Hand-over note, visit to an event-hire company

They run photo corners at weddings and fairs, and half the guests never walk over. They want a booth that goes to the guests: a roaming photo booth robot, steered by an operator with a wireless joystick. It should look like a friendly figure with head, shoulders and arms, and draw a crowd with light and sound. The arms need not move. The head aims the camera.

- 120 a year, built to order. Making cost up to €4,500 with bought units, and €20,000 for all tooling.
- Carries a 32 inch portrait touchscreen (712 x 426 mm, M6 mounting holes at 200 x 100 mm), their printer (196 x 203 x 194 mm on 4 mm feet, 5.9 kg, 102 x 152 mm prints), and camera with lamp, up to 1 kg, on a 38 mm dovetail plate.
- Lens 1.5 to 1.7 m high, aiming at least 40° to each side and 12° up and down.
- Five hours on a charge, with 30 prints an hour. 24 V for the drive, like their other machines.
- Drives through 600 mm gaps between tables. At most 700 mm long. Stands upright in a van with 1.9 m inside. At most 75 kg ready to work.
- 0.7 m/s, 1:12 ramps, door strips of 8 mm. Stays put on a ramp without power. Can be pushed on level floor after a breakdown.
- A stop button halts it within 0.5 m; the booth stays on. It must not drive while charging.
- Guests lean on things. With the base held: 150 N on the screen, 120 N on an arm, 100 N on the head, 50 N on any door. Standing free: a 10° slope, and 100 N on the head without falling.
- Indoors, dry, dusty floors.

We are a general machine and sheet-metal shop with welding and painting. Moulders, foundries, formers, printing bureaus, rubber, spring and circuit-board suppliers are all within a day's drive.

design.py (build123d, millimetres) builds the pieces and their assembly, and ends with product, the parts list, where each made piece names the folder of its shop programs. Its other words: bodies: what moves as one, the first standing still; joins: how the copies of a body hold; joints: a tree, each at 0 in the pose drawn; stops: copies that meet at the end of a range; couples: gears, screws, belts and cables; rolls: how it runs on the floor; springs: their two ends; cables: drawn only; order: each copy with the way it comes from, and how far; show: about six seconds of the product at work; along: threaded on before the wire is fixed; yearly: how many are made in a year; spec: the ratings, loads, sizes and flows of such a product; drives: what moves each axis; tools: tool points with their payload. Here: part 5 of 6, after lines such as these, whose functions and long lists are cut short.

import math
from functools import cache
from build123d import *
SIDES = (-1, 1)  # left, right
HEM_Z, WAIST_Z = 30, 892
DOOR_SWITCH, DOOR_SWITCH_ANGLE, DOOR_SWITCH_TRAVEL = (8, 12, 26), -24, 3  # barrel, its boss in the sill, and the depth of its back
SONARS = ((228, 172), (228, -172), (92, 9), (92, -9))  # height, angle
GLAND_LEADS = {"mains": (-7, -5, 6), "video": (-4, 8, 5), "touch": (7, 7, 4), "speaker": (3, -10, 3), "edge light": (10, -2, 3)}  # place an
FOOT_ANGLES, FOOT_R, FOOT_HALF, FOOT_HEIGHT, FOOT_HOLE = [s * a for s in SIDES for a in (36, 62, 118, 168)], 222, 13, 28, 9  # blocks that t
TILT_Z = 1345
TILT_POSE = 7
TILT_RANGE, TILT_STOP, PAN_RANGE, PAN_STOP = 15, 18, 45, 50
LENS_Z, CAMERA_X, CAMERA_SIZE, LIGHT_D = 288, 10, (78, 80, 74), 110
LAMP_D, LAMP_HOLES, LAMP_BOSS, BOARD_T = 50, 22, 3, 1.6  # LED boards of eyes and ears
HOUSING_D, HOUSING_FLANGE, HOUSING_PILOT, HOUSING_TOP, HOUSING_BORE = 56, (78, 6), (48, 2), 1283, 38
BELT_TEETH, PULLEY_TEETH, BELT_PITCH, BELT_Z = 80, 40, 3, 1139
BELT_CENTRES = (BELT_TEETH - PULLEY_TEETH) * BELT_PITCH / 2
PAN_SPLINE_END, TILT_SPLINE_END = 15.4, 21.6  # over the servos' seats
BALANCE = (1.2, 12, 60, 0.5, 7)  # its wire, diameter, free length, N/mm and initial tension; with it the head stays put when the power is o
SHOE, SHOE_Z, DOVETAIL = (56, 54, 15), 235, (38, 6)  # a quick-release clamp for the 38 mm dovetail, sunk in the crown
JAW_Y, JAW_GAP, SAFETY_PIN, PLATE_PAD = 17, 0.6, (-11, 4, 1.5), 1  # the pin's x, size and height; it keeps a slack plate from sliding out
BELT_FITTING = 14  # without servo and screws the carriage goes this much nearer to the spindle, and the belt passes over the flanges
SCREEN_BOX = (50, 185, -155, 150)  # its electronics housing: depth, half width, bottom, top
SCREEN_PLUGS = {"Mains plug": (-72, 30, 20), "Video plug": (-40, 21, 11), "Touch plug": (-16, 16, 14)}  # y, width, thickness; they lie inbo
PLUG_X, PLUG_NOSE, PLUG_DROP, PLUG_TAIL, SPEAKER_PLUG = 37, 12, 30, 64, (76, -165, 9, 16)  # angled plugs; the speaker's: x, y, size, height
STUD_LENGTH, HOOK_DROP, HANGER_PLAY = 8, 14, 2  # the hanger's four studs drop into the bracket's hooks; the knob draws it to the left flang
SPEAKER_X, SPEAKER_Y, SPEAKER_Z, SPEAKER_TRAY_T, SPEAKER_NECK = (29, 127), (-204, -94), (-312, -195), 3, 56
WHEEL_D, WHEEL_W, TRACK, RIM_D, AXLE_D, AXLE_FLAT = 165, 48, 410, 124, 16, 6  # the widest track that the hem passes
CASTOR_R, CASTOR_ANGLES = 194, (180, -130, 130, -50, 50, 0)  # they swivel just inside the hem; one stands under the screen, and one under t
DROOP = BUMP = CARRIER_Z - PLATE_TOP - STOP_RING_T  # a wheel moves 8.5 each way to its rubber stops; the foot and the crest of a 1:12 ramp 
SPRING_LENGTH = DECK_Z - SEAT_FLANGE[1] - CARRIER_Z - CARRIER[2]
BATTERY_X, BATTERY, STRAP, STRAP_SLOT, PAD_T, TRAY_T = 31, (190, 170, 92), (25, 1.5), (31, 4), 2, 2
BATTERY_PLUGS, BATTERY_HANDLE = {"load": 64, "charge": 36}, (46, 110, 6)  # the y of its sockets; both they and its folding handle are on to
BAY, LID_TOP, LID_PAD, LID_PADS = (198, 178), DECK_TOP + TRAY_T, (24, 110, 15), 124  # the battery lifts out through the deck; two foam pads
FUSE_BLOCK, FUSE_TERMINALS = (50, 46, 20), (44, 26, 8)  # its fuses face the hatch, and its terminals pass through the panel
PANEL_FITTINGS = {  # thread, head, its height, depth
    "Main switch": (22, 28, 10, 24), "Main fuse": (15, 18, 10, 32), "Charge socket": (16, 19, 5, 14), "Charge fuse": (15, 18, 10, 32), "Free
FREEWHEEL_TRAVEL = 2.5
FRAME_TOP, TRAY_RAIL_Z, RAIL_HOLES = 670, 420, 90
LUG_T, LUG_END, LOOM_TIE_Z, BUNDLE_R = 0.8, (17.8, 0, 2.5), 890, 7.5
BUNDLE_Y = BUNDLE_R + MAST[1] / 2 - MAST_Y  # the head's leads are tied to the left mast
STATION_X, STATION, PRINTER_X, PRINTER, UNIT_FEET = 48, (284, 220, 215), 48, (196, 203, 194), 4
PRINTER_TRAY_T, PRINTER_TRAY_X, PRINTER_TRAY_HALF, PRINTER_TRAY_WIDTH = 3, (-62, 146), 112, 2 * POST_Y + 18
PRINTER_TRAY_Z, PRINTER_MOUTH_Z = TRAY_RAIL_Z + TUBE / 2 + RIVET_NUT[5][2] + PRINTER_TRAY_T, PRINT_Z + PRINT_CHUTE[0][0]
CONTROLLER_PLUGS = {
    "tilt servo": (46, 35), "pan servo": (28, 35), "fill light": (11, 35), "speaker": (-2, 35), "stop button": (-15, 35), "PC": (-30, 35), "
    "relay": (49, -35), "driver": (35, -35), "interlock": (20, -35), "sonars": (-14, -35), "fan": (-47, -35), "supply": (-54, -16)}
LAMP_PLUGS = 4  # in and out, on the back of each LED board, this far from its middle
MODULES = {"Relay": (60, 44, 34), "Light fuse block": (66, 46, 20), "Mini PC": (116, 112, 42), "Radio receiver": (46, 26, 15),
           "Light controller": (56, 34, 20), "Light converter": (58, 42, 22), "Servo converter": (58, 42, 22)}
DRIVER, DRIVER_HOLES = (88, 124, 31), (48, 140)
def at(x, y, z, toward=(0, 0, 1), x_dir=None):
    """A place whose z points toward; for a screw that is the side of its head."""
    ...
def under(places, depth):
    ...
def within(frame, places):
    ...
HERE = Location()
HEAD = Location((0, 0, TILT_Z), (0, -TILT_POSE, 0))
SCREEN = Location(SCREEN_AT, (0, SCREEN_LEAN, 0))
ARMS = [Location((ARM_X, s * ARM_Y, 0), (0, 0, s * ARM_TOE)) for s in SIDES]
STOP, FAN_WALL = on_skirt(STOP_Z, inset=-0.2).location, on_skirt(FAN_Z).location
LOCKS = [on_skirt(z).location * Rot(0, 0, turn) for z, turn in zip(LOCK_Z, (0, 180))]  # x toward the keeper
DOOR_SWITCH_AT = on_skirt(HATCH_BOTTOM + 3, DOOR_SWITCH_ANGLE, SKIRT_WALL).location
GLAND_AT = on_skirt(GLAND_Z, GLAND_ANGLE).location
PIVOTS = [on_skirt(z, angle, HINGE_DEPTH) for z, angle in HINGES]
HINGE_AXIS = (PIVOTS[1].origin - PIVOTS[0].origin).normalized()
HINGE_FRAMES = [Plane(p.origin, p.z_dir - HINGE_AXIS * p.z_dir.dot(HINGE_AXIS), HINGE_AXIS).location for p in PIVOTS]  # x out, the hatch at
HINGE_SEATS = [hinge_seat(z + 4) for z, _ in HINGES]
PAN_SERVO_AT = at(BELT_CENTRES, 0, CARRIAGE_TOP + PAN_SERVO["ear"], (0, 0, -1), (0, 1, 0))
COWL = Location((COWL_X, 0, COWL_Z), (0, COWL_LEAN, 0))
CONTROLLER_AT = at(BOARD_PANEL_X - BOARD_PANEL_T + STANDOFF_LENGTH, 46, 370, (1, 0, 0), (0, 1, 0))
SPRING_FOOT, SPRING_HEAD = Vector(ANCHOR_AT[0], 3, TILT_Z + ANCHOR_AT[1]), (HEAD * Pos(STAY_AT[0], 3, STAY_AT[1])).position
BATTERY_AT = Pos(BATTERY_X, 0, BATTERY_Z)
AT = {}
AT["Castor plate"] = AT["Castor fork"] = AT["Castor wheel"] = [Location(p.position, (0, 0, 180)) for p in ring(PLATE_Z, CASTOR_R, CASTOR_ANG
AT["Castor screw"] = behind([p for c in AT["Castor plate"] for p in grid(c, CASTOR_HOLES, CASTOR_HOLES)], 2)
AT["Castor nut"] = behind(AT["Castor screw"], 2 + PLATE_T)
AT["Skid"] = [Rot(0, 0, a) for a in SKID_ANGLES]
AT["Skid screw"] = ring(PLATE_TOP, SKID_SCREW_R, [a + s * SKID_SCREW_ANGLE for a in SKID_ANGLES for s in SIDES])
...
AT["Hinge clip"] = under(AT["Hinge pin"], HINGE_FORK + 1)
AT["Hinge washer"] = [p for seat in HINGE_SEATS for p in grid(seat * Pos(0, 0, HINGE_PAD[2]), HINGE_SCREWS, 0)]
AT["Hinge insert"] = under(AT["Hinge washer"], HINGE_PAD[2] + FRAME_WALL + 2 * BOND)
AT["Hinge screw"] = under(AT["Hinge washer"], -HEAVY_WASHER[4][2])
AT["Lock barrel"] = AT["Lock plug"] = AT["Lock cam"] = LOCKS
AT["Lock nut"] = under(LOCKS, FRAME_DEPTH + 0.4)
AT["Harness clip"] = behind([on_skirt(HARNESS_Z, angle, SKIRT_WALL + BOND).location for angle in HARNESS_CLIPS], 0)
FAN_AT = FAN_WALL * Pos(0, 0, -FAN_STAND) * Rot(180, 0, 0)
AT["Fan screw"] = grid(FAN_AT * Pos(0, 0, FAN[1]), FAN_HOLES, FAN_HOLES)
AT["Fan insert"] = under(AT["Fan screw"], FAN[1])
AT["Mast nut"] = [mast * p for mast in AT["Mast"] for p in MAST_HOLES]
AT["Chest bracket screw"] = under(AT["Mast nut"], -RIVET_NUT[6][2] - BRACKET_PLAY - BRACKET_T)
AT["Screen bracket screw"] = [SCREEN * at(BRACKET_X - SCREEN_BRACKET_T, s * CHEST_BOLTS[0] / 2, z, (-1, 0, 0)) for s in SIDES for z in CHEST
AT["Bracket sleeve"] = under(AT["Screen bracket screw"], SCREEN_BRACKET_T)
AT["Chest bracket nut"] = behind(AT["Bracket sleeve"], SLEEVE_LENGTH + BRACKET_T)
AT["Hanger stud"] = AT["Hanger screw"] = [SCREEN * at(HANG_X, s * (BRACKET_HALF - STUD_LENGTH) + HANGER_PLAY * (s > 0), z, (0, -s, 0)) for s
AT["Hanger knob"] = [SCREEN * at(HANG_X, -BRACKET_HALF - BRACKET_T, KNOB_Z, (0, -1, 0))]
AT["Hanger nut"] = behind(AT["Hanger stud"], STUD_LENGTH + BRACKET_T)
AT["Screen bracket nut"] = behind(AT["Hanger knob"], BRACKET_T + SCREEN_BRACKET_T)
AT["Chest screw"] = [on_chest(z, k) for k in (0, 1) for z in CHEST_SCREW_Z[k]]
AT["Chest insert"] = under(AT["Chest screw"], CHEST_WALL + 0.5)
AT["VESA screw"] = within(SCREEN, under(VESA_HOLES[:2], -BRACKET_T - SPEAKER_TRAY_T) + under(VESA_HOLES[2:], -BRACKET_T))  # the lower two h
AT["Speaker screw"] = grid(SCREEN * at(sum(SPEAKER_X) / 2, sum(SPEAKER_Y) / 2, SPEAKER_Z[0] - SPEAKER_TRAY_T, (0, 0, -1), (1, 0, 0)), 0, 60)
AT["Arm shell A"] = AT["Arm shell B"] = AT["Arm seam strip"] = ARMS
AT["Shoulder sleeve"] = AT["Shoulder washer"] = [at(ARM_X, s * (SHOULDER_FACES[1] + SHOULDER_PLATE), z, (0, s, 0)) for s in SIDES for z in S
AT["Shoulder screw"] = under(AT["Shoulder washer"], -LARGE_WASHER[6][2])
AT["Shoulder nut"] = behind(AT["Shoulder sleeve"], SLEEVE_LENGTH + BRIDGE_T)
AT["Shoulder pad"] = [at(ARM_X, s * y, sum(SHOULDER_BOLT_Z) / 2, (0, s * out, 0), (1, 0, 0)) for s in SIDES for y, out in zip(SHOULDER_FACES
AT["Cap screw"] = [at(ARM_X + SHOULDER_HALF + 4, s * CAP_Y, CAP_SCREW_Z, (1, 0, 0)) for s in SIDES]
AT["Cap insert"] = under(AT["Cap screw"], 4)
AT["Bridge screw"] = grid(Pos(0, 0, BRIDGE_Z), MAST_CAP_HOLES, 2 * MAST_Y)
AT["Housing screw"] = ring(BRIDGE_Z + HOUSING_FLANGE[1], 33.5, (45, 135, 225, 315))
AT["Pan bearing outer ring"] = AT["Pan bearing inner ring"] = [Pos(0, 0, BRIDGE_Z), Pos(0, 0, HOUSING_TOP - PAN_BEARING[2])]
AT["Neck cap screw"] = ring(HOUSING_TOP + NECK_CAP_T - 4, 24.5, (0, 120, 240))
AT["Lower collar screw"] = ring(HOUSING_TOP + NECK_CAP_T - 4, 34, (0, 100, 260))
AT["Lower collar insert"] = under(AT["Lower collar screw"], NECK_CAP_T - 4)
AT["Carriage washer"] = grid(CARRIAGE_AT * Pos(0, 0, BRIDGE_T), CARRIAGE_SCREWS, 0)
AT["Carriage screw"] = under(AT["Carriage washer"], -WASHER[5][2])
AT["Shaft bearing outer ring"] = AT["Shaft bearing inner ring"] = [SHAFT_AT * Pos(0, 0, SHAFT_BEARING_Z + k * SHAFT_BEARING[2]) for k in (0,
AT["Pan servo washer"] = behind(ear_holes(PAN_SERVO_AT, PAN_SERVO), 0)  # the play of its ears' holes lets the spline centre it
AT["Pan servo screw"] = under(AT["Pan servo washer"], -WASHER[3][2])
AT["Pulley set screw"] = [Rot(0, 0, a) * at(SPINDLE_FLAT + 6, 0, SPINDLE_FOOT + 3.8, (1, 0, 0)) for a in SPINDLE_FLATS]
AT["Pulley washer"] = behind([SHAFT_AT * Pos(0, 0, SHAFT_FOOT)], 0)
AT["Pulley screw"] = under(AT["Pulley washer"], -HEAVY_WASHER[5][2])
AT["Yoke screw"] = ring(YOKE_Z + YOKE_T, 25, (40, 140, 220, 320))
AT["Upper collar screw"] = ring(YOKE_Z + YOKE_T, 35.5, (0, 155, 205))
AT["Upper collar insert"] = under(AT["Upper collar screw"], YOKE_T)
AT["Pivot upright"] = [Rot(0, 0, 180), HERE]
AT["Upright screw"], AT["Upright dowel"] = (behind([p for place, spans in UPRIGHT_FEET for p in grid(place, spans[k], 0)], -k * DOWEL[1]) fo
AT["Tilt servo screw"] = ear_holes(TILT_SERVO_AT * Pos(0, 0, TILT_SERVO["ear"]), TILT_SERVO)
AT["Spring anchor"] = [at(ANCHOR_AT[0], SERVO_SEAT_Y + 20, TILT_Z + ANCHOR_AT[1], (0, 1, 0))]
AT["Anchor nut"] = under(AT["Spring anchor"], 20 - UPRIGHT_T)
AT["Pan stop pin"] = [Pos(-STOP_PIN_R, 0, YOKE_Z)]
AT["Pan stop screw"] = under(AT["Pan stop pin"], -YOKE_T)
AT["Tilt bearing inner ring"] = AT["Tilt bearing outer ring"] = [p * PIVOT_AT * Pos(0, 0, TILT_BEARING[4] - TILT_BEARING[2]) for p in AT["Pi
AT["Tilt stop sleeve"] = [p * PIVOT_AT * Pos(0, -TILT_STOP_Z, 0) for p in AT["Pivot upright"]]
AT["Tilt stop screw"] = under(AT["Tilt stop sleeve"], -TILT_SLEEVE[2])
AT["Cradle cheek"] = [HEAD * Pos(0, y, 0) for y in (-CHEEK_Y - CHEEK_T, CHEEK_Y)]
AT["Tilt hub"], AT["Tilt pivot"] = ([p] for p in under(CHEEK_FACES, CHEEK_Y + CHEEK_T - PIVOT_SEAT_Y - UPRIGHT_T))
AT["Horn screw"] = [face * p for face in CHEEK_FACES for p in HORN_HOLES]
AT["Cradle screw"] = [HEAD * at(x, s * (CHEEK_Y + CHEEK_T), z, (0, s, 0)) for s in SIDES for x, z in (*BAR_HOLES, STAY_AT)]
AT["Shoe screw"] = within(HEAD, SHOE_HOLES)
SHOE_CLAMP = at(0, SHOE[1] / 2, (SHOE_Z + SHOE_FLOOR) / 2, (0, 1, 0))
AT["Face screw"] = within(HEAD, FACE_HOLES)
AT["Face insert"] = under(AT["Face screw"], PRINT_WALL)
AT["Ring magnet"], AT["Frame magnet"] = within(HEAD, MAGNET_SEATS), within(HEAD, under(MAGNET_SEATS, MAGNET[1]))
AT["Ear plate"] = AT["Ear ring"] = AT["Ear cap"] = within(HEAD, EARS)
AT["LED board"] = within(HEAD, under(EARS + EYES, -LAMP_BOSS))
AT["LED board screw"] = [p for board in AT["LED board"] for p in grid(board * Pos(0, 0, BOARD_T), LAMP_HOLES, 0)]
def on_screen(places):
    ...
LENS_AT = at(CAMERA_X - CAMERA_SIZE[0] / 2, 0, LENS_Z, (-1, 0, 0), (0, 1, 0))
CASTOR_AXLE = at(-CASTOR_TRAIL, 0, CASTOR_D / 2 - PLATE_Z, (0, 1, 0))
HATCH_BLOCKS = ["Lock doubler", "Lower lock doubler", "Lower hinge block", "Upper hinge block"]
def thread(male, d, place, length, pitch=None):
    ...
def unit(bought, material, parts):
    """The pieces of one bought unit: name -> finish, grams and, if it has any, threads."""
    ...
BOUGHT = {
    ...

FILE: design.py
    **unit("RGB LED strip in a PU sleeve, self-adhesive, 12 V 18 W", "tpu", {"Edge light": ("#e0908e plastic", 110)}),
    **unit("angled mains plug IEC C13, 250 V 10 A", "pvc", {"Mains plug": ("black plastic", 32)}),
    **unit("angled HDMI plug", "pvc", {"Video plug": ("black plastic", 12)}),
    **unit("angled USB-B plug", "pvc", {"Touch plug": ("black plastic", 11)}),
    **unit("DC plug 5.5 x 2.1", "pvc", {"Speaker plug": ("black plastic", 3)}),
    **unit("wireless speaker 12 V 10 W", "abs", {
        "Speaker case": ("white plastic", 430, *(thread(False, 4, p, 9) for p in on_screen(under(AT["Speaker screw"], SPEAKER_TRAY_T)))),
        "Speaker baffle": ("#3f4a54 plastic", 40), "Speaker trim": ("aluminium", 5), "Speaker cone": ("aluminium", 8)}),
    **unit("ball bearing 6905-2RS 25 x 42 x 9", "bearing steel", {"Pan bearing inner ring": ("steel", 15), "Pan bearing outer ring": ("steel", 27)}),
    **unit("flanged ball bearing F6802-2RS 15 x 24 x 5", "bearing steel", {"Tilt bearing inner ring": ("steel", 2.8), "Tilt bearing outer ring": ("steel", 5)}),
    **unit("shaft circlip DIN 471 25 x 1.2", "spring steel", {"Circlip": ("blackened steel", 2)}),
    **unit("ball bearing 6900-2RS 10 x 22 x 6", "bearing steel", {"Shaft bearing inner ring": ("steel", 3.3), "Shaft bearing outer ring": ("steel", 6.2)}),
    **unit("shaft circlip DIN 471 10 x 1", "spring steel", {"Shaft circlip": ("blackened steel", 0.4)}),
    **unit("digital servo 40 x 20, metal gears 250:1, 7.4 V, 4.5 N m", "aluminium", {"Pan servo": ("black plastic", 72), "Pan servo output": ("brass", 2, thread(False, 3, Pos(0, 0, PAN_SPLINE_END), 7))}),
    **unit("digital servo 65 x 30, metal gears 280:1, 7.4 V, 6 N m", "aluminium", {"Tilt servo": ("black plastic", 155), "Tilt servo output": ("steel", 4, thread(False, 3, Pos(0, 0, TILT_SPLINE_END), 7))}),
    **unit("timing pulley HTD 3M, 40 teeth, 9 mm belt, plain bore 10 H7 without set screws", "aluminium 6061", {"Servo pulley": ("aluminium", 46)}),
    **unit("timing pulley HTD 3M, 40 teeth, 9 mm belt, bore 22", "aluminium 6061", {"Spindle pulley": ("aluminium", 34, *(thread(False, 4, p, 6) for p in within(Pos(0, 0, -BELT_Z), AT["Pulley set screw"])))}),
    **unit("timing belt round-tooth 3 mm, 9 wide, endless, 240 long, 80 teeth", "rubber", {"Pan belt": ("black rubber", 4.7)}),
    **unit("spacer sleeve 10 x 5.3 x 10", "steel", {"Tilt stop sleeve": ("zinc steel", 4.4)}),
    **unit("extension spring {} x {}, {} long between its loops, {} N/mm, {} N initial tension".format(*BALANCE), "spring steel", {"Balance spring": ("steel", 12)}),
    **unit("tunable white LED strip in a PU sleeve, self-adhesive, 12 V 6 W", "tpu", {"Face LED strip": ("white plastic", 15)}),
    **unit("quick-release clamp for the 38 mm dovetail, with screw jaw and safety pin", "aluminium", {
        "Camera shoe": ("black anodised", 60, thread(False, 5, SHOE_CLAMP * Pos(0, 0, JAW_Y - SHOE[1] / 2), 20)), "Shoe jaw": ("black anodised", 20), "Shoe knob": ("black anodised", 16, thread(True, 5, Pos(0, 0, -8), 18))}),
    **unit("quick-release plate 56 x 38 with rubber pad and safety recess", "aluminium", {"Camera plate": ("black anodised", 30), "Plate pad": ("black rubber", 2)}),
    **unit("countersunk camera screw 1/4-20 UNC x 1/2", "stainless steel", {"Camera screw": ("stainless steel", 3, thread(True, 6.35, Pos(0, 0, -4), 9, 1.27))}),
    **unit("USB photo camera 8 MP with 78 degree lens in a black barrel, 5 V 3 W", "aluminium", {
        "Camera body": ("#25292b paint", 380, thread(False, 6.35, at(CAMERA_X, 0, LENS_Z - CAMERA_SIZE[2] / 2, (0, 0, -1)), 8, 1.27)),
        "Camera front": ("aluminium", 110, thread(True, 58, Pos(0, 0, 6), 6, 0.75)), "Camera lens": ("black plastic", 120)}),
    **unit("LED ring fill light 110 mm, 12 V 10 W, M58 mount", "abs", {"Fill light housing": ("#35383a plastic", 130, thread(False, 58, Pos(0, 0, 7), 7, 0.75)), "Fill light diffuser": ("white plastic", 50)}),
}
for springy in ("Circlip", "Shaft circlip", "Clutch spring", "Pan belt", "Loom tie"):
    BOUGHT[springy]["flexible"] = True
BOUGHT["Gland rubber"]["material"] = BOUGHT["Plate pad"]["material"] = "rubber"
BOUGHT["Battery handle"]["material"] = "pa6"


def every(*names):
    return [f"{name}-{k + 1}" for name in names for k in range(len(AT.get(name, [HERE])))]


def of_side(k, *names):
    """The left (0) or right (1) half of the copies."""
    return [copy for name in names for all_copies in [every(name)] for copy in all_copies[k * len(all_copies) // 2 : (k + 1) * len(all_copies) // 2]]


def joined(how, host, *names):
    return [[copy, host, how] for copy in every(*names)]


def way(place, sign=1):
    return [round(sign * v, 5) for v in Plane(place).z_dir]


def put(what, toward=(0, 0, 1), travel=120):
    return {"put": what if isinstance(what, list) else [what] if what[0] == "@" or what[-1].isdigit() else every(what), "from": list(toward), "travel": travel}


def fit(*names, only=None, travel=40):
    """Steps for screws, nuts and inserts: each comes along its own axis."""
    steps = []
    for name in names:
        ways = {}
        for copy, place in zip(every(name), AT[name]):
            if only is None or copy in only:
                ways.setdefault(tuple(way(place)), []).append(copy)
        steps += [put(batch, toward, travel) for toward, batch in ways.items()]
    return steps


def built(name, first, steps):
    return {"group": name, "steps": [{"put": first if isinstance(first, list) else [first]}, *steps]}


def along(what, *moves, **more):
    """A way of several moves, from its place outward."""
    return {"put": what if isinstance(what, list) else [what], "path": [list(move) for move in moves], **more}


def group(name, first, steps, toward=(0, 0, 1), travel=300):
    return [built(name, first, steps), put("@" + name, toward, travel)]


def wound(name, how="wound"):
    return {"put": every(name), "in_place": how}


BELOW, FRONT, BACK, LEFT, RIGHT = (0, 0, -1), (-1, 0, 0), (1, 0, 0), (0, -1, 0), (0, 1, 0)
SIDE_NAMES, OUTWARD = ("left", "right"), (LEFT, RIGHT)
HEAD_UP, FACE_WAY = way(HEAD), way(HEAD * LENS_AT)
SCREEN_BACK, SCREEN_FRONT = way(AT["VESA screw"][0]), way(AT["VESA screw"][0], -1)

SCREEN_UP, HINGE_IN = Plane(SCREEN).z_dir, -Plane(HINGE_FRAMES[0]).x_dir
HATCH_PARTS = every("Hatch", "Hatch frame", *HATCH_BLOCKS, "Lower hinge arm", "Upper hinge arm", "Hinge insert", "Hinge washer", "Hinge screw", "Print chute", "Plug guard", "Lower plug guard", "Fan duct", "Fan insert", "Fan frame", "Fan screw", "Lock barrel", "Lock nut")


def wheel_steps(k):
    return group(f"{SIDE_NAMES[k]} wheel", f"Wheel carrier-{k + 1}", [
        put(of_side(k, "Carrier bush"), travel=60), put(of_side(k, "Hub motor stator", "Hub motor brake", "Hub motor rotor", "Tyre"), OUTWARD[k]),
        put(f"Axle cap-{k + 1}", BELOW), *fit("Axle screw", only=of_side(k, "Axle screw"))], travel=200)


def arm_steps(k):
    side, normal, bolts = SIDE_NAMES[k], list(Plane(ARMS[k]).y_dir), ("Shoulder sleeve", "Shoulder washer", "Shoulder screw")
    return [
        *group(f"{side} arm", f"Arm shell A-{k + 1}", [
            put(f"Arm seam strip-{k + 1}", normal), put(f"Arm shell B-{k + 1}", normal), put(f"Shoulder block {side}-1"), *fit("Shoulder pad", only=[f"Shoulder pad-{2 * k + 2}"]), *fit("Cap insert", only=[f"Cap insert-{k + 1}"])], OUTWARD[k]),
        *fit(*bolts, only=of_side(k, *bolts)), put(f"Shoulder cap {side}-1", OUTWARD[k], 150), *fit("Cap screw", only=[f"Cap screw-{k + 1}"], travel=60)]


def upright_steps(k, stub):
    """Bearing and stub are pressed in on the bench, where an anvil backs upright and inner ring."""
    return group(f"{SIDE_NAMES[k]} upright", f"Pivot upright-{k + 1}", [put(of_side(k, "Tilt bearing outer ring", "Tilt bearing inner ring"), OUTWARD[k], 30), *fit(stub)], OUTWARD[k], 40)


def loaded(what, lift):
    """From the back, by the way that it takes through the hatch in service."""
    return along(what, (0, 0, lift), (400, 0, 0))


def through_hem(what, inward):
    return along(what, Vector(inward) * 80, (0, 0, -WAIST_Z))


def lamp_steps(k):
    return [*fit("LED board", only=[f"LED board-{k + 1}"]), *fit("LED board screw", only=every("LED board screw")[2 * k : 2 * k + 2])]


def ear_steps(k):
    return group(f"{SIDE_NAMES[k]} ear", f"Ear plate-{k + 1}", [*lamp_steps(k), *fit("Ear ring", "Ear cap", only=of_side(k, "Ear ring", "Ear cap"))], OUTWARD[k], 60)


ORDER = [
    {"put": ["Base plate-1"]}, *fit("Castor nut"),
    *(put([f"Castor {part}-{k + 1}" for part in ("plate", "fork", "wheel")], BELOW) for k in range(len(CASTOR_ANGLES))), *fit("Castor screw", travel=80),
    *(step for k in (0, 1) for step in group(f"{SIDE_NAMES[k]} skid", f"Skid-{k + 1}", fit("Skid insert", only=of_side(k, "Skid insert")), BELOW, 80)), *fit("Skid screw"),
    put("Guide rod"), put("Deck spacer"), *fit("Rod washer", "Pillar screw"), put(every("Stop ring")[:4]), *wheel_steps(0), *wheel_steps(1), put("Wheel spring"),
    *(step for n in (1, 2, 3, 4) for step in group(f"spring seat {n}", f"Spring seat-{n}", [put(f"Stop ring-{n + 4}", BELOW, 20)], travel=60)),
    put("Battery tray"), *fit("Battery tray screw"), put("Battery pad"),
    *group("service panel", "Service panel-1", [
        *fit("Service panel nut"), put(every(*PANEL_FITTINGS, "Freewheel button"), BACK, 50), put([f"{name} nut-1" for name in PANEL_FITTINGS], FRONT, 40), *fit("Fuse block", "Fuse block screw")]), *fit("Service panel screw"),
    put("Deck"), *fit("Loom grommet"),
    *group("frame", "Frame foot-1", [
        put(["Post-1", "Post-3"]), put(["Side rail-1", "Side rail-3"], LEFT), put("Cross rail", RIGHT), put(["Side rail-5", "Side rail-6"]), put(["Post-2", "Post-4"], RIGHT),
        put(["Side rail-2", "Side rail-4"], RIGHT), put("Frame foot-2", BELOW), put("Mast"), put("Mast cap")]),
    *fit("Frame screw", "Tray nut", "Board panel nut", "Mast nut", "Earth nut", "Earth lug", "Earth screw"),
    *group("board panel", "Board panel-1", [
        *fit("Module nut"), put("Controller standoff", FRONT, 30), put(every(*MODULES, "Wheel driver", "Controller board"), BACK), *fit("Module screw", "Controller screw")], FRONT),
    *fit("Board panel screw"),
    along("Printer tray-1", (0, 25, 5), (300, 0, 0), turn={"at": [0, -PRINTER_TRAY_WIDTH / 2, PRINTER_TRAY_Z - PRINTER_TRAY_T], "axis": list(BACK), "angle": 35}), *fit("Tray screw"),
    loaded(every("Battery", "Battery handle"), 115), built("lid", "Battery lid-1", [put("Lid pad", BELOW, 30)]), loaded("@lid", 25), *fit("Deck screw"),
    loaded("Power station-1", 16), wound("Station strap"), loaded("Printer-1", 6), wound("Printer strap"),
    *group("skirt", "Skirt left-1", [
        put("Skirt right", RIGHT, 300), put("Upper seam strip", way(GLAND_AT, -1), 40), put(every("Lower seam strip", "Seam strip"), BACK, 60),
        put("Hatch stop", RIGHT, 60), put(every("Hatch keeper", "Hatch sill"), FRONT, 60), put(every("Door switch", "Door switch plunger"), way(DOOR_SWITCH_AT, -1), 40),
        *group("hinges", "Hinge rail-1", [put(every("Lower hinge arm", "Upper hinge arm"), HINGE_IN, 60), put("Hinge pin", HINGE_AXIS, 60), put("Hinge clip", HINGE_IN, 20)], LEFT, 80),
        *(put(copy, [-v for v in Plane(place).x_dir], 80) for copy, place in zip(every("Skirt foot"), AT["Skirt foot"])), *fit("Skirt insert", "Gland insert", "Sonar", "Harness clip"),
        put("Button doubler", way(STOP, -1), 40), put(every("Stop button", "Stop button head"), way(STOP), 60), put("Stop button nut", way(STOP, -1), 50),
        *group("hatch", "Hatch-1", [
            *(step for k, level in enumerate(("Lower", "Upper")) for step in group(f"{level.lower()} hinge block", f"{level} hinge block-1", fit("Hinge insert", only=of_side(k, "Hinge insert")), FRONT)),
            put(every(*HATCH_BLOCKS[:2]), FRONT), put("Hatch frame", FRONT),
            put("Print chute", FRONT), put(every("Plug guard", "Lower plug guard"), FRONT), put("Fan duct", FRONT), *fit("Fan insert"), put(every("Fan frame", "Fan rotor"), way(FAN_AT)), *fit("Fan screw"),
            *(step for k, lock in enumerate(LOCKS) for step in (put(of_side(k, "Lock barrel", "Lock plug"), way(lock), 50), put(of_side(k, "Lock nut"), way(lock, -1), 40)))], BACK),
        # on the bench, from inside the empty skirt: shims set the hatch's gap, and the arms are screwed to it; its sonars' leads are clipped to the wall, and end in one plug
        *(through_hem(of_side(k, name), way(seat)) for name in ("Hinge washer", "Hinge screw") for k, seat in enumerate(HINGE_SEATS)),
        *(through_hem(of_side(k, "Lock cam"), way(lock, -1)) for k, lock in enumerate(LOCKS)), put("Waist")], travel=1200),
    *fit("Skirt washer", "Skirt screw", travel=60),
    # the hatch is opened, and the leads of skirt, stop button and fan are plugged in; the screen's go out through the gland's hole, and the gland is closed round them
    *(along(parts, Vector(way(GLAND_AT, -1)) * 70, (0, 0, 400)) for parts in (every("Lead gland", "Gland rubber"), every("Gland screw"))),
    *group("chest bracket", "Chest bracket-1", fit("Chest bracket nut"), FRONT), *fit("Chest bracket screw"),
    *group("neck", "Shoulder bridge-1", [
        *fit("Shoulder nut"), *fit("Shoulder pad", only=every("Shoulder pad")[::2]),
        *group("neck housing", "Neck housing-1", [put(["Pan bearing outer ring-1", "Pan bearing inner ring-1"], BELOW, 30), put(["Pan bearing outer ring-2", "Pan bearing inner ring-2"], travel=30)]),
        *fit("Housing screw"), *group("lower collar", "Lower collar-1", fit("Lower collar insert")), put("Neck cap"), *fit("Neck cap screw", "Lower collar screw"),
        put("Neck spindle", travel=180), put("Spindle liner", travel=180), put("Circlip", BELOW), put("Spindle pulley", BELOW), *fit("Pulley set screw", travel=20),
        built("pan drive", "Servo carriage-1", [
            *(put(of_side(k, "Shaft bearing outer ring", "Shaft bearing inner ring"), travel=40) for k in (0, 1)), put("Pulley shaft", BELOW, 40), put("Shaft circlip", travel=30),
            *(put(name, BELOW, 50) for name in ("Friction washer", "Servo pulley", "Clutch washer", "Clutch spring")), *fit("Pulley washer", "Pulley screw")]),
        # the belt goes on while the carriage is near the spindle; that is drawn back to tension it and screwed tight, and the servo goes in last, through the bridge
        along("@pan drive", Vector(FRONT) * BELT_FITTING, (0, 0, -300)), wound("Pan belt"), *fit("Carriage washer", "Carriage screw"),
        along(every("Pan servo", "Pan servo output"), (0, 0, 25), (100, 0, 0)), *fit("Pan servo washer", "Pan servo screw")]),
    *fit("Bridge screw"), wound("Loom tie", "tied"),
    *group("left chest", "Chest left-1", [put(every("Front chest strip", "Back chest strip"), RIGHT, 60), *fit("Chest insert", travel=20)], LEFT, 200),
    put("Chest right", RIGHT, 200), *fit("Chest screw"), *arm_steps(0), *arm_steps(1),
    *group("yoke", "Yoke base-1", [
        put("Servo upright"), *fit("Upright dowel", "Upright screw", only=every("Upright dowel")[:2] + every("Upright screw")[:2]), put(every("Tilt servo", "Tilt servo output"), LEFT),
        *upright_steps(0, "Tilt hub"), *upright_steps(1, "Tilt pivot"), *fit("Upright dowel", "Upright screw", only=every("Upright dowel")[2:] + every("Upright screw")[2:]), put("Pan stop pin", BELOW, 30), *fit("Pan stop screw"),
        *fit("Tilt servo screw"),  # the hub centres the servo, which is screwed tight only then
        put("Cradle cheek-1", LEFT), put("Cradle cheek-2", RIGHT), *fit("Horn screw", "Tilt stop sleeve", "Tilt stop screw"),
        *group("upper collar", "Upper collar-1", fit("Upper collar insert"), BELOW), *fit("Upper collar screw", travel=20)]),
    *fit("Yoke screw", travel=20), *group("spring", "Cradle stay-1", [put("Balance spring", RIGHT, 60)], BACK), put("Cradle bar", HEAD_UP), *fit("Cradle screw"), put("Anchor nut", BACK, 30), *fit("Spring anchor"),
    *group("head", "Head shell left-1", [
        *group("face frame", "Face frame-1", fit("Face insert", "Frame magnet"), RIGHT), put("Head seam strip", RIGHT, 60), put("Head shell right", RIGHT, 200), put("Head crown", HEAD_UP, 60), put("Vent cowl", way(HEAD * COWL), 40), *ear_steps(0), *ear_steps(1),
        *group("face", "Face plate-1", [*lamp_steps(2), *lamp_steps(3), put("Face LED strip", FACE_WAY, 40)], FACE_WAY),
        *fit("Face screw"), *group("face ring", "Face ring-1", [put("Ring magnet", way(HEAD * LENS_AT, -1), 20), put("Visor", FACE_WAY)], FACE_WAY)], HEAD_UP),
    put("Camera shoe", HEAD_UP), *fit("Shoe screw", travel=60),
    built("camera", every("Camera body", "Camera front", "Camera lens"), [
        put(every("Camera plate", "Plate pad"), way(HEAD, -1)), put("Camera screw", way(HEAD, -1), 40), put(every("Fill light housing", "Fill light diffuser"), FACE_WAY)]),
    along("@camera", (0, 5, 0), Vector(HEAD_UP) * 60), put(every("Shoe jaw", "Shoe knob"), RIGHT, 60),
    *fit("Bracket sleeve"), *group("screen bracket", "Screen bracket-1", fit("Screen bracket nut"), SCREEN_FRONT), *fit("Screen bracket screw"),
    built("screen", every("Screen case", "Screen glass"), [
        put("Edge light", SCREEN_FRONT, 40), *group("hanger", "Screen hanger-1", fit("Hanger nut", "Hanger stud", "Hanger screw"), SCREEN_BACK), put("Speaker tray", SCREEN_BACK), *fit("VESA screw"),
        put(every("Speaker case", "Speaker baffle", "Speaker trim", "Speaker cone"), SCREEN_BACK), *fit("Speaker screw")]),
    along("@screen", SCREEN_UP * HOOK_DROP, Vector(SCREEN_FRONT) * 200), *fit("Hanger knob"),
    put(every(*SCREEN_PLUGS), -SCREEN_UP, 30), put("Speaker plug", SCREEN_UP, 30),
]

BODIES = {"base": ["Base plate-1"]}
JOINTS, STOPS, SPRINGS, DRIVES = [], [], [], []
for k, side in enumerate(SIDE_NAMES):
    centre = list(AT["Tyre"][k].position)
    BODIES[f"{side} carrier"] = of_side(k, "Wheel carrier", "Axle cap", "Axle screw", "Carrier bush", "Hub motor stator", "Hub motor brake")
    BODIES[f"{side} wheel"] = of_side(k, "Hub motor rotor", "Tyre")
    JOINTS += [
        {"name": f"{side} suspension", "type": "slide", "on": "base", "moves": f"{side} carrier", "at": list(AT["Wheel carrier"][k].position), "axis": [0, 0, 1], "range": [-DROOP, BUMP], "holds_by": "load"},
        {"name": f"{side} wheel", "type": "hinge", "on": f"{side} carrier", "moves": f"{side} wheel", "at": centre, "axis": [0, -1, 0]}]
    STOPS += [{"joint": f"{side} suspension", "at": end, "between": [f"{part}-{n}", f"Stop ring-{2 * k + first}"]} for end, part, n, first in ((-DROOP, "Wheel carrier", k + 1, 1), (BUMP, "Carrier bush", 2 * k + 1, 5))]
    SPRINGS += [{"copy": f"Wheel spring-{n + 1}", "from": [f"{side} carrier", list(AT["Wheel spring"][n].position)], "to": ["base", list((AT["Wheel spring"][n] * Pos(0, 0, SPRING_LENGTH)).position)]} for n in (2 * k, 2 * k + 1)]
    DRIVES.append({"joint": f"{side} wheel", "by": of_side(k, "Hub motor stator", "Hub motor rotor"), "rated": 4, "peak": 10, "speed": 555, "brake": True})
for k, place in enumerate(AT["Castor plate"], 1):
    BODIES[f"castor {k}"], BODIES[f"castor wheel {k}"] = [f"Castor fork-{k}"], [f"Castor wheel-{k}"]
    JOINTS += [
        {"name": f"castor swivel {k}", "type": "hinge", "on": "base", "moves": f"castor {k}", "at": list(place.position), "axis": [0, 0, 1]},
        {"name": f"castor wheel {k}", "type": "hinge", "on": f"castor {k}", "moves": f"castor wheel {k}", "at": list((place * CASTOR_AXLE).position), "axis": [0, -1, 0]}]
BODIES["neck"] = every(
    "Neck spindle", "Spindle liner", "Pan bearing inner ring", "Circlip", "Spindle pulley", "Pulley set screw", "Yoke base", "Yoke screw", "Pan stop pin", "Pan stop screw", "Servo upright", "Pivot upright", "Upright screw", "Upright dowel",
    "Upper collar", "Upper collar insert", "Upper collar screw", "Tilt servo", "Tilt servo screw", "Tilt bearing outer ring", "Tilt stop sleeve", "Tilt stop screw", "Spring anchor", "Anchor nut", "Balance spring")
BODIES["pan servo shaft"] = every("Pan servo output", "Pulley shaft", "Shaft bearing inner ring", "Shaft circlip", "Friction washer", "Servo pulley", "Clutch washer", "Clutch spring", "Pulley washer", "Pulley screw")
BODIES["head"] = every(
    "Head shell left", "Head shell right", "Head seam strip", "Head crown", "Face frame", "Ear plate", "Tilt servo output", "Tilt hub", "Tilt pivot", "Tilt bearing inner ring", "Cradle cheek", "Horn screw", "Cradle stay", "Cradle bar", "Cradle screw", "Face plate", "Face insert", "Face screw", "Face LED strip",
    "Face ring", "Ring magnet", "Frame magnet", "Visor", "LED board", "LED board screw", "Ear ring", "Ear cap", "Vent cowl", "Camera shoe", "Shoe screw", "Shoe jaw", "Shoe knob", "Camera plate", "Plate pad", "Camera screw",
    "Camera body", "Camera front", "Camera lens", "Fill light housing", "Fill light diffuser")
BODIES["hatch"], BODIES["lock"], BODIES["lower lock"] = HATCH_PARTS, *(of_side(k, "Lock plug", "Lock cam") for k in (0, 1))
BODIES["fan"], BODIES["stop button"], BODIES["door switch"], BODIES["freewheel button"] = every("Fan rotor"), every("Stop button head"), every("Door switch plunger"), every("Freewheel button")
UNLOCKED = {"lock": 90, "lower lock": 90}
JOINTS += [
    {"name": "head pan", "type": "hinge", "on": "base", "moves": "neck", "at": [0, 0, HOUSING_TOP], "axis": [0, 0, 1], "range": [-PAN_RANGE, PAN_RANGE]},
    {"name": "pan servo", "type": "hinge", "on": "base", "moves": "pan servo shaft", "at": [BELT_CENTRES, 0, BELT_Z], "axis": [0, 0, 1]},
    {"name": "head tilt", "type": "hinge", "on": "neck", "moves": "head", "at": [0, 0, TILT_Z], "axis": [0, 1, 0], "range": [TILT_POSE - TILT_RANGE, TILT_POSE + TILT_RANGE]},
    {"name": "hatch", "type": "hinge", "on": "base", "moves": "hatch", "at": list(PIVOTS[0].origin), "axis": list(HINGE_AXIS), "range": [0, 90], "after": UNLOCKED, "holds_by": "hand"},
    *({"name": name, "type": "hinge", "on": "hatch", "moves": name, "at": list(lock.position), "axis": way(lock), "range": [0, 90], "holds_by": of_side(k, "Lock plug", "Lock barrel")} for k, (name, lock) in enumerate(zip(UNLOCKED, LOCKS))),
    {"name": "door switch", "type": "slide", "on": "base", "moves": "door switch", "at": list(DOOR_SWITCH_AT.position), "axis": way(DOOR_SWITCH_AT), "range": [0, DOOR_SWITCH_TRAVEL], "after": {**UNLOCKED, "hatch": 90},
     "holds_by": every("Door switch plunger", "Door switch")},
    {"name": "freewheel button", "type": "slide", "on": "base", "moves": "freewheel button", "at": list(AT["Freewheel switch"][0].position), "axis": list(FRONT), "range": [0, FREEWHEEL_TRAVEL], "after": {**UNLOCKED, "hatch": 90},
     "holds_by": every("Freewheel button", "Freewheel switch")},
    {"name": "fan", "type": "hinge", "on": "hatch", "moves": "fan", "at": list(FAN_AT.position), "axis": way(FAN_AT)},
    {"name": "stop button", "type": "slide", "on": "base", "moves": "stop button", "at": list(STOP.position), "axis": way(STOP, -1), "range": [0, 4], "holds_by": ["Stop button head-1", "Stop button-1"]}]
SPRINGS.append({"copy": "Balance spring-1", "from": ["neck", list(SPRING_FOOT)], "to": ["head", list(SPRING_HEAD)]})
DRIVES += [
    {"joint": "head pan", "by": ["Pan servo-1", "Pan servo output-1"], "rated": 1.5, "peak": 2, "speed": 45, "brake": False},  # the clutch sets its peak
    {"joint": "head tilt", "by": ["Tilt servo-1", "Tilt servo output-1"], "rated": 3, "peak": 6, "speed": 30, "brake": False}]

JOINS = [
    *joined("press", "Base plate-1", "Castor nut"), *joined("press", "Service panel-1", "Service panel nut"), *joined("press", "Board panel-1", "Module nut", "Controller standoff"),
    *joined("press", "Chest bracket-1", "Chest bracket nut"), *joined("press", "Screen bracket-1", "Screen bracket nut"), *joined("press", "Screen hanger-1", "Hanger nut"), *joined("press", "Shoulder bridge-1", "Shoulder nut"),
    *([insert, f"Skid-{k + 1}", "press"] for k in (0, 1) for insert in of_side(k, "Skid insert")),
    *([bush, f"Wheel carrier-{k + 1}", "glue"] for k in (0, 1) for bush in of_side(k, "Carrier bush")),  # with retaining compound
    *([stop, host, "glue"] for stop, host in zip(every("Stop ring"), every("Base plate") * 4 + every("Spring seat"))),
    *([nut, f"{tube}-{k + 1}", "crimp"] for name, tube in (("Tray nut", "Side rail"), ("Board panel nut", "Post"), ("Mast nut", "Mast")) for k in (0, 1) for nut in of_side(k, name)),
    ["Earth nut-1", "Post-3", "crimp"], ["Loom tie-1", "Mast-1", "tie"], ["Battery pad-1", "Battery tray-1", "glue"], *joined("glue", "Battery lid-1", "Lid pad"),
    *joined("tie", "Power station-1", "Station strap"), *joined("tie", "Printer-1", "Printer strap"),
    # the frame is MIG welded in a jig
    *([f"Post-{n}", other, "weld"] for n, (foot, cross) in enumerate(((1, 1), (2, 1), (1, 2), (2, 2)), 1) for other in (f"Frame foot-{foot}", f"Side rail-{foot}", f"Side rail-{foot + 2}", f"Cross rail-{cross}")),
    *([f"Side rail-{n}", f"Cross rail-{cross}", "weld"] for n in (5, 6) for cross in (1, 2)),
    *([f"Mast-{n}", other, "weld"] for n in (1, 2) for other in (f"Side rail-{n + 4}", f"Mast cap-{n}")),
    # shells and their fittings are bonded with methacrylate paste
    *(join for side in SIDE_NAMES for join in joined("glue", f"Skirt {side}-1", "Lower seam strip", "Seam strip", "Upper seam strip", "Button doubler", "Hatch keeper", "Hatch sill", "Waist")),
    *joined("glue", "Skirt left-1", "Skirt right", "Hatch stop", "Harness clip"), ["Hinge rail-1", "Skirt right-1", "glue"], ["Door switch-1", "Hatch sill-1", "glue"], *joined("glue", "Chest left-1", "Front chest strip", "Back chest strip"),
    *([insert, f"{'Front' if place.position.X < 0 else 'Back'} chest strip-1", "press"] for insert, place in zip(every("Chest insert"), AT["Chest insert"])),
    *([copy, f"Skirt {SIDE_NAMES[k]}-1", "glue"] for copy, angle in zip(every("Skirt foot", "Sonar"), (*FOOT_ANGLES, *(a for _, a in SONARS))) for k in (0, 1) if SIDES[k] * math.sin(math.radians(angle)) > -0.01),
    *([insert, foot, "press"] for insert, foot in zip(every("Skirt insert"), every("Skirt foot"))), *joined("press", "Upper seam strip-1", "Gland insert"),
    *joined("snap", "Deck-1", "Loom grommet"),
    *joined("glue", "Hatch-1", "Hatch frame", *HATCH_BLOCKS, "Print chute", "Fan duct", "Plug guard"), *joined("press", "Fan duct-1", "Fan insert"),
    *joined("glue", "Hatch frame-1", *HATCH_BLOCKS, "Lower plug guard"), *([insert, f"{HATCH_BLOCKS[2 + k]}-1", "press"] for k in (0, 1) for insert in of_side(k, "Hinge insert")),
    *([clip, pin, "snap"] for clip, pin in zip(every("Hinge clip"), every("Hinge pin"))),
    *(join for k, side in enumerate(SIDE_NAMES, 1) for join in (
        [f"Arm shell A-{k}", f"Arm shell B-{k}", "glue"], [f"Arm shell A-{k}", f"Shoulder block {side}-1", "glue"], [f"Arm shell B-{k}", f"Shoulder block {side}-1", "glue"],
        [f"Arm seam strip-{k}", f"Arm shell A-{k}", "glue"], [f"Arm seam strip-{k}", f"Arm shell B-{k}", "glue"], [f"Tilt bearing outer ring-{k}", f"Pivot upright-{k}", "press"],
        [f"Shoulder pad-{2 * k - 1}", "Shoulder bridge-1", "glue"], [f"Shoulder pad-{2 * k}", f"Shoulder block {side}-1", "glue"],
        [f"Cap insert-{k}", f"Shoulder block {side}-1", "press"], [f"Ear cap-{k}", f"Ear ring-{k}", "snap"], [f"Ear plate-{k}", f"Ear ring-{k}", "glue"],
        [f"Ear ring-{k}", f"Head shell {side}-1", "glue"], *joined("glue", f"Head shell {side}-1", "Head seam strip", "Head crown", "Face frame", "Vent cowl"))),
    ["Edge light-1", "Screen case-1", "glue"], *joined("press", "Screen case-1", *SCREEN_PLUGS), ["Speaker plug-1", "Speaker case-1", "press"],
    *joined("press", "Neck housing-1", "Pan bearing outer ring"), *joined("press", "Neck spindle-1", "Pan bearing inner ring"), ["Spindle liner-1", "Neck spindle-1", "glue"], ["Circlip-1", "Neck spindle-1", "snap"],
    *joined("press", "Servo carriage-1", "Shaft bearing outer ring"), *joined("press", "Pulley shaft-1", "Shaft bearing inner ring"), ["Shaft circlip-1", "Pulley shaft-1", "snap"], *joined("press", "Yoke base-1", "Upright dowel"),
    *joined("press", "Lower collar-1", "Lower collar insert"), *joined("press", "Upper collar-1", "Upper collar insert"),
    ["Tilt bearing inner ring-1", "Tilt hub-1", "press"], ["Tilt bearing inner ring-2", "Tilt pivot-1", "press"],
    *joined("press", "Face frame-1", "Face insert"), ["Head shell left-1", "Head shell right-1", "glue"], ["Visor-1", "Face ring-1", "glue"], ["Face LED strip-1", "Face plate-1", "glue"],
    *joined("glue", "Face ring-1", "Ring magnet"), *joined("glue", "Face frame-1", "Frame magnet"), *([a, b, "magnet"] for a, b in zip(every("Ring magnet"), every("Frame magnet"))),
]


# ---- Cables
# A lead of several cores is drawn as one, by its shortest way, and inside the shells without its plugs
def cable(d, colour, *corners):
    """Straight runs with a round bend at each corner; a name among the corners is the body that carries those after it."""
    body, stops = "base", []
    for corner in corners:
        if isinstance(corner, str):
            body = corner
        else:
            stops.append((body, Vector(corner)))
    ways = [(b - a).normalized() for (_, a), (_, b) in zip(stops, stops[1:])]
    through = [(*stops[0], ways[0])]
    for (body, corner), before, after in zip(stops[1:], ways, ways[1:]):
        reach = 3.6 * d * math.tan(math.radians(before.get_angle(after)) / 2)
        through += [(body, corner - before * reach, before), (body, corner + after * reach, after)] if reach > 1 else [(body, corner, after)]
    through.append((*stops[-1], ways[-1]))
    return {"d": d, "finish": f"{colour} rubber", "through": [[body, list(point), list(toward)] for body, point, toward in through]}


def points(frame, *corners):
    return [(frame * Pos(*corner)).position for corner in corners]


def lead(place, x=0, y=0, z=0, rise=18):
    """Where a cable ends."""
    return points(place, (x, y, z), (x, y, z + rise))


def socket(name, x=0, y=0, rise=18, copy=0):
    return lead(AT[name][copy], x, y, MODULES[name][2] + 1, rise)


def board_plug(name, rise):
    return lead(CONTROLLER_AT, *CONTROLLER_PLUGS[name], BOARD_T, rise)


def driver_plug(y, rise, x=28):
    return lead(AT["Wheel driver"][0], x, y, DRIVER[2] + 8, rise)


def battery_plug(name, side, rise):
    return lead(BATTERY_AT * at(BATTERY[0] / 2 - 2, BATTERY_PLUGS[name] + 4 * side, BATTERY[2] + 4.5, BACK), rise=rise)


def panel_terminal(name, up=0, across=0, rise=12):
    """On the back of a fitting in the service panel."""
    return lead(AT[name][0], up, -across, -PANEL_FITTINGS[name][3], -rise)


def side_terminal(name, up, across, rise=0):
    """On its side."""
    r = PANEL_FITTINGS[name][0] / 2
    return points(AT[name][0], *((up * (r + out), -across * (r + out), -11) for out in sorted({0, rise})))


def fuse_terminal(k, pole, rise):
    """0 is the feed, 1 to 3 are the branches; the plus row lies over the minus row."""
    return lead(AT["Fuse block"][0], 15 - 10 * k, 8 * pole, -FUSE_TERMINALS[2], -rise)


def branch(k, pole):
    """From the fuse block along the battery's left side, and up through the deck."""
    start, (x, y, z) = fuse_terminal(k, pole, 40 - 8 * k)
    lane, riser_x, riser_y = -88 - 8 * k, -118 + 4 * pole, -62 - 8 * k
    return [start, (x, y, z), (x, lane, z), (-70, lane, z), (riser_x + 23, riser_y, z), (riser_x, riser_y, z), (riser_x, riser_y, 200)]

def right_lane(k, z):
    """Along the battery's right side, and up through the deck."""
    lane, x, y = 96 + 8 * k, -114 - 2 * k, 70 + 7 * k
    return [(140, lane, z), (-66, lane, z), (x + 28, y, z), (x, y, z), (x, y, 200)]


def skirt_plug(angle, rise):
    """The skirt's five leads share one plug."""
    return lead(AT["Skirt socket"][0] * Rot(0, 0, angle), 3.5, z=PANEL_FITTINGS["Skirt socket"][2], rise=rise)


def harness(k):
    return [point for clip in AT["Harness clip"] for point in points(clip, *((2 * SIDES[k], 12 * s, 4) for s in SIDES))]


def lamp_plug(k, side, rise):
    return lead(AT["LED board"][k], 0, side * LAMP_PLUGS, 0, -rise)


def outlet(y, rise):
    return lead(at(STATION_X + STATION[0] / 2 - 12, y, LID_TOP + 70, BACK), rise=rise)


def sonar(k):
    return lead(AT["Sonar"][k], z=-20, rise=-16)


def to(end):
    return end[::-1]


def up_the_neck(x, y, turn_x=-33, turn_z=1319.5):
    """Along the left mast, up the hollow spindle, where it twists, and forward under the tilt servo."""
    return [(x - 45, y + BUNDLE_Y + 4, 780), (x, y + BUNDLE_Y, LOOM_TIE_Z - 40), (x, y + BUNDLE_Y, LOOM_TIE_Z + 40), (x, y, 1060), "neck", (x, y, 1280), (x, y, turn_z), (turn_x, y, turn_z), (turn_x, y, TILT_Z + 5)]


def riser(y, x=-108):
    """Up in front of the board panel, and past the frame's top."""
    return [(x, y, 450), (x, y, FRAME_TOP + 20)]


def through_gland(name, outside=28, inside=50):
    x, y, _ = GLAND_LEADS[name]
    return points(GLAND_AT, (x, y, -inside), (x, y, outside))


def screen_plug(name):
    y, z = SCREEN_PLUGS[name][0], SCREEN_BOX[2] - PLUG_DROP
    return points(SCREEN, (PLUG_TAIL + 24, y, z), (PLUG_TAIL, y, z))


# Rails
#   24 V, 30 A: battery, then 30 A fuse, main switch and fuse block on the service panel; the battery's minus goes to the block's bus, and each branch returns there.
#   24 V charging line, 7 A fuse, ahead of the main switch: the socket of the 5 A charger, and the freewheel switch.
#   24 V drive, 25 A fuse, 4 mm2: through the relay's first contact to the wheel driver.
#   24 V servos, 7.5 A fuse, 1 mm2: through its second contact to the servo converter. Both contacts close after the relay has precharged their loads.
#   24 V lights, 5 A fuse, 1 mm2: to the light converter.
#   12 V, 8 A: light converter, to the controller board, 3 A fuse, and to the light fuse block: 1 A for ears and eyes, 1 A for the face ring, 2 A for the screen's edge.
#   7.4 V, 12 A: servo converter, across the controller board: a 5 A fuse for pan and a 6.3 A one for tilt. They guard the leads, and bear a stall until the controller ends it.
#   5 V, 1 A: regulator on the controller board, for its processor, the receiver and the sonars.
#   230 V, 2.6 A, floating: power station, by three-core leads to screen, PC and printer; these stay on when the robot is stopped. The frame has its own earth lead.
#     The station's switch and charging inlet face the hatch, over the main switch. It gives 810 of its 1000 Wh: 5.3 hours at 152 W, with 30 prints an hour.
# Loads and inputs
#   Hub motors, 15 A peak, with Hall sensors and encoders: a channel of the wheel driver each, by the 6 mm lead through the axle. Driver: serial lead from the controller; it ramps at 0.5 m/s2.
#   Brakes, 0.25 A each: the driver's brake outputs, by two cores of the same leads. They close without power: 73 N, which stops the robot in 0.29 m and holds it on a 1:12 ramp (54 N).
#     The freewheel switch feeds the driver's release input, so the robot can be pushed with the stop pressed, the main switch off or the main fuse blown.
#     The driver stops at a tenth of the charge, which holds the brakes off for four hours; the charger does it with a flat battery.
#     If the driver fails, the motors' plugs go into the release pack from the box, which feeds the brakes' coils only.
#   Pan servo, 4 A, and tilt servo, 5 A at stall: a pulse output each, 3 mm three-core leads of 0.5 mm2. A shunt in each return lets the controller open the relay after half a second's stall.
#     When the pan clutch has slipped, one sweep from stop to stop sets it right again.
#   Stop button: one contact in series with the relay's coil and with the controller's transistor, which also opens when the radio is lost; the other on the driver's stop input, which cuts motors and brake coils by itself.
#     The controller reads the relay's feedback contact, and does not start again unless the relay has opened.
#   Door switch and the freewheel switch's second contact: in series with the same coil. Both charging inlets lie behind the hatch, which does not shut on a cord or, by its guards, on a plug, so nothing drives while it is on charge.
#   Sonars: a trigger and an echo pin each; their leads and the door switch's share one plug on the service panel. Receiver: a pulse train input. Fan, speaker and fill light: fused 12 V outputs.
#   Light controllers: 1 ears and eyes, in a chain; 2 face ring; 3 screen edge. Camera, printer, touch glass and controller: USB to the PC.
#   The camera's lead goes through spindle and crown first, with its small plug ahead; the other leads of the head get their plugs' housings afterwards.
CABLES = [
    cable(4, "red", *battery_plug("load", 1, 15), *to(panel_terminal("Main fuse", rise=15))),  # battery to main fuse
    cable(4, "red", *side_terminal("Main fuse", 1, 0), *side_terminal("Main switch", -1, 0)),  # main fuse to main switch
    cable(4, "red", *side_terminal("Main switch", 1, 0, 15), (153, 14, 174), *to(fuse_terminal(0, 1, 22))),  # main switch to fuse block
    cable(4, "black", *battery_plug("load", -1, 22), (158, 48, 128), (158, -12, 128), *to(fuse_terminal(0, -1, 22))),  # battery's minus to the block's bus
    cable(3, "red", *side_terminal("Charge socket", -1, 0), *side_terminal("Charge fuse", 1, 0)),  # charge socket to its fuse
    cable(3, "red", *panel_terminal("Charge fuse", rise=16), *to(battery_plug("charge", -1, 12))),  # charge fuse to battery
    cable(3, "black", *panel_terminal("Charge socket", 3, 3, 28), *to(battery_plug("charge", 1, 18))),  # charge socket's minus
    cable(3, "red", *side_terminal("Charge socket", 0, -1), *side_terminal("Freewheel switch", 0, 1)),  # the charging line feeds the freewheel switch
    cable(3, "red", *side_terminal("Freewheel switch", -1, 0, 44), (172, 84, 94), *right_lane(0, 136), (-102, 40, 300), (-101, -20, 380), (-92, -24, 470), *to(driver_plug(14, 32, 32))),  # and that the brakes' release
    cable(3, "black", *side_terminal("Freewheel switch", 0, -1, 12), (170, -22, 110), *side_terminal("Skirt socket", 0, 1)),  # its second contact, to the door switch
    cable(3, "black", *panel_terminal("Freewheel switch", 0, 0, 11), (151, 14, 120), (151, 14, 92), (151, 70, 92), *right_lane(1, 128), (-114, 70, 300), *to(board_plug("interlock", 40))),  # both, to the relay's coil
    cable(3, "green", *lead(AT["Earth lug"][0] * at(*LUG_END, (1, 0, 0)), rise=27), (205, -128, 306), *to(lead(at(STATION_X + STATION[0] / 2 + 6, -85, LID_TOP + 120, BACK), rise=14))),  # earth
    cable(4, "red", *branch(1, 1), (-108, -49, 330), *to(socket("Relay", 17, -4, 20))),  # drive plus, to the relay
    cable(4, "red", *socket("Relay", 17, 4, 20), (-108, -52, 465), *to(driver_plug(-10, 16))),  # and on to the driver
    cable(4, "black", *branch(1, -1), (-110, -36, 260), (-110, -27, 400), (-110, -27, 462), *to(driver_plug(-18, 20))),  # driver's minus
    cable(3, "red", *branch(2, 1), (-108, -63, 330), *to(socket("Relay", 3, -4, 20))),  # servo plus, to the relay
    cable(3, "red", *socket("Relay", -4, -4, 12), *to(socket("Servo converter", -4, rise=24))),  # and on to the servo converter
    cable(3, "black", *branch(2, -1), (-116, -60, 300), *to(socket("Servo converter", 9, rise=23))),  # servo converter's minus
    *(cable(3, colour, *branch(3, pole), *to(socket("Light converter", -20, 4 * pole, 22 + 4 * pole))) for colour, pole in (("red", 1), ("black", -1))),  # light converter's plus and minus
    *(cable(6, "black", f"{side} carrier", (0, s * (TRACK / 2 - 30), WHEEL_D / 2), (0, s * 110, WHEEL_D / 2), "base", (-50, s * 110, 100), (-132, s * 88, 110), (-132, s * 88, 196), (-116, s * 109, 250), (-112, s * 109, 420), (-86, s * 90, 470),
            *to(driver_plug(s * 42, 40))) for s, side in zip(SIDES, SIDE_NAMES)),  # hub motors and their brakes
    cable(3, "black", *socket("Relay", 23, 4, 15), (-125, 0, 372), *to(board_plug("relay", 26))),  # relay's coil and feedback
    cable(3, "black", *board_plug("driver", 40), (-112, -12, 395), (-100, -14, 470), *to(driver_plug(10, 20))),  # driver's serial lead
    cable(4, "black", *socket("Servo converter", 22, 4, 17), (-130, -8, 368), (-134, 50, 380), *to(board_plug("servo supply", 20))),
    cable(3, "black", *socket("Light converter", 22, 5, 14), *to(board_plug("supply", 16))),
    cable(4, "black", *socket("Light converter", 8, -4, 15), *to(socket("Light fuse block", 8, 4, 17))),  # 12 V to the lights' fuses
    *(cable(3, "black", *socket("Light fuse block", 24, 5 - 5 * k, 12), *to(socket("Light controller", -16, rise=14 + 4 * k, copy=k))) for k in range(3)),
    cable(3, "black", *socket("Radio receiver", rise=39), (-108, -4, 290), *to(board_plug("receiver", 45))),
    cable(3, "black", *socket("Mini PC", -46, 4, 18), (-102, 16, 440), *to(board_plug("PC", 44))),
    *(cable(3, "black", *sonar(k), *harness(k), *points(Rot(0, 0, -56), (250, 0, 104 + 7 * k)), (196, -100, 92 + 4 * k), (204 - 5 * k, -78, 78), *to(skirt_plug(72 + 72 * k, 18 - 6 * k))) for k in (0, 1)),
    *(cable(3, "black", *sonar(k), *corners, *to(skirt_plug(72 + 72 * k, 8 * k - 4))) for k, corners in ((2, [(200, 12, 79)]), (3, []))),
    cable(3, "black", *lead(DOOR_SWITCH_AT, z=-DOOR_SWITCH[2], rise=-12), (212, -76, 84), *to(skirt_plug(0, 25))),
    cable(5, "black", *panel_terminal("Skirt socket", rise=20), (156, -10, 86), (156, 80, 86), *right_lane(2, 120), (-108, 86, 240), (-105, 60, 305), *to(board_plug("sonars", 36))),  # the four sonars
    cable(3, "black", "hatch", *points(FAN_AT, (0, 40, 12), (0, 62, 12)), (160, 150, 335), "base", (100, 150, 335), (40, 205, 335), (-2, 185, 420), (-28, 144, 445), (-84, 88, 445), (-98, -7, 425), (-118, -7, 405), *to(board_plug("fan", 34))),
    cable(3, "black", *lead(STOP, 0, 3, -30, -20), (-60, 10, 730), *to(riser(28)), *to(board_plug("stop button", 45))),  # stop button to the relay's coil
    cable(3, "black", *lead(STOP, 0, -3, -30, -14), (-60, -10, 715), (-104, -24, 690), (-108, -50, 550), *to(driver_plug(18, 16))),  # and to the driver's stop input
    cable(3, "black", *board_plug("pan servo", 45), *riser(76), (-30, 10, 780), (72, -20, 900), (88, -20, 1100), (88, -20, 1160), *points(PAN_SERVO_AT, (-20, 28, -20), (-20, 10, -20))),
    cable(3, "black", *board_plug("tilt servo", 45), *riser(88), *up_the_neck(0, 5.5), (-33, 5.5, 1375), (-15, 5.5, 1375)),
    cable(3, "black", *board_plug("fill light", 45), *riser(68), *up_the_neck(-5, -0.6), "head", *points(HEAD, (-70, -0.6, 45), (-49, 0, 95), (-49, 0, 246))),
    cable(3, "black", *socket("Light controller", 16, rise=24, copy=0), (-119, 7, 330), (-119, 8, 400), *riser(7), *up_the_neck(-1, -3.8), "head", *points(HEAD, (-68, -16, 45), (-30, -45, 70)), *to(lamp_plug(0, 1, 56))),
    cable(3, "black", *socket("Light controller", 16, rise=22, copy=1), (-121, 104, 325), (-121, 108, 420), *riser(100), *up_the_neck(-4.5, 2.6), "head", *points(HEAD, (-50, 12, 46), (-72, 0, 46), (-95, 0, 46), (-95, 0, 5))),
    *(cable(3, "black", "head", *lamp_plug(a, 1 if a else -1, rise), *to(lamp_plug(b, -1, 20))) for a, b, rise in ((0, 2, 40), (2, 3, 20), (3, 1, 20))),
    cable(4, "black", *socket("Mini PC", 20, -4, 24), (-97, 58, 690), *up_the_neck(4.5, 0, -27, 1324), "head", *points(HEAD, (-55, -10, 50), (-30, -15, 100), (53, -15, 100), (53, 0, 160), (53, 0, 268))),  # camera
    cable(4, "black", *socket("Mini PC", -20, 4, 22), (-76, -10, 488), (PRINTER_X - PRINTER[0] / 2, -10, 488)),  # printer's data
    cable(6, "black", *outlet(-65, 38), (185, -140, 290), (60, -165, 420), (20, -158, 600), (0, -150, 690), (-60, -70, 740), *through_gland("mains"), *screen_plug("Mains plug")),
    cable(6, "black", *outlet(65, 38), (165, 148, 290), (110, 162, 310), (PRINTER_X, 162, 440), (PRINTER_X, 162, 490), (PRINTER_X, PRINTER[1] / 2, 490)),
    cable(6, "black", *outlet(0, 50), (195, 115, 210), (60, 178, 210), (-12, 160, 400), (-12, 160, 465), (-78, 94, 465), *to(socket("Mini PC", -36, -3, 28))),
    cable(5, "black", *socket("Mini PC", 44, 4, 19), (-101, 44, 690), *through_gland("video"), *screen_plug("Video plug")),
    cable(4, "black", *socket("Mini PC", 44, -4, 16), (-104, 54, 690), *through_gland("touch", 36), *screen_plug("Touch plug")),
    cable(3, "black", *board_plug("speaker", 45), *riser(36), *through_gland("speaker"), *points(SCREEN, (84, -100, -95), (*SPEAKER_PLUG[:2], -150), (*SPEAKER_PLUG[:2], SPEAKER_Z[1] + SPEAKER_PLUG[3]))),
    cable(3, "black", *socket("Light controller", 16, rise=16, copy=2), (-127, 112, 325), (-127, 112, 420), *riser(108, -116), *through_gland("edge light", 48, 60), *points(SCREEN, (62, 40, -135), (56, 214.6, -135), (10, 214.6, -135))),
]
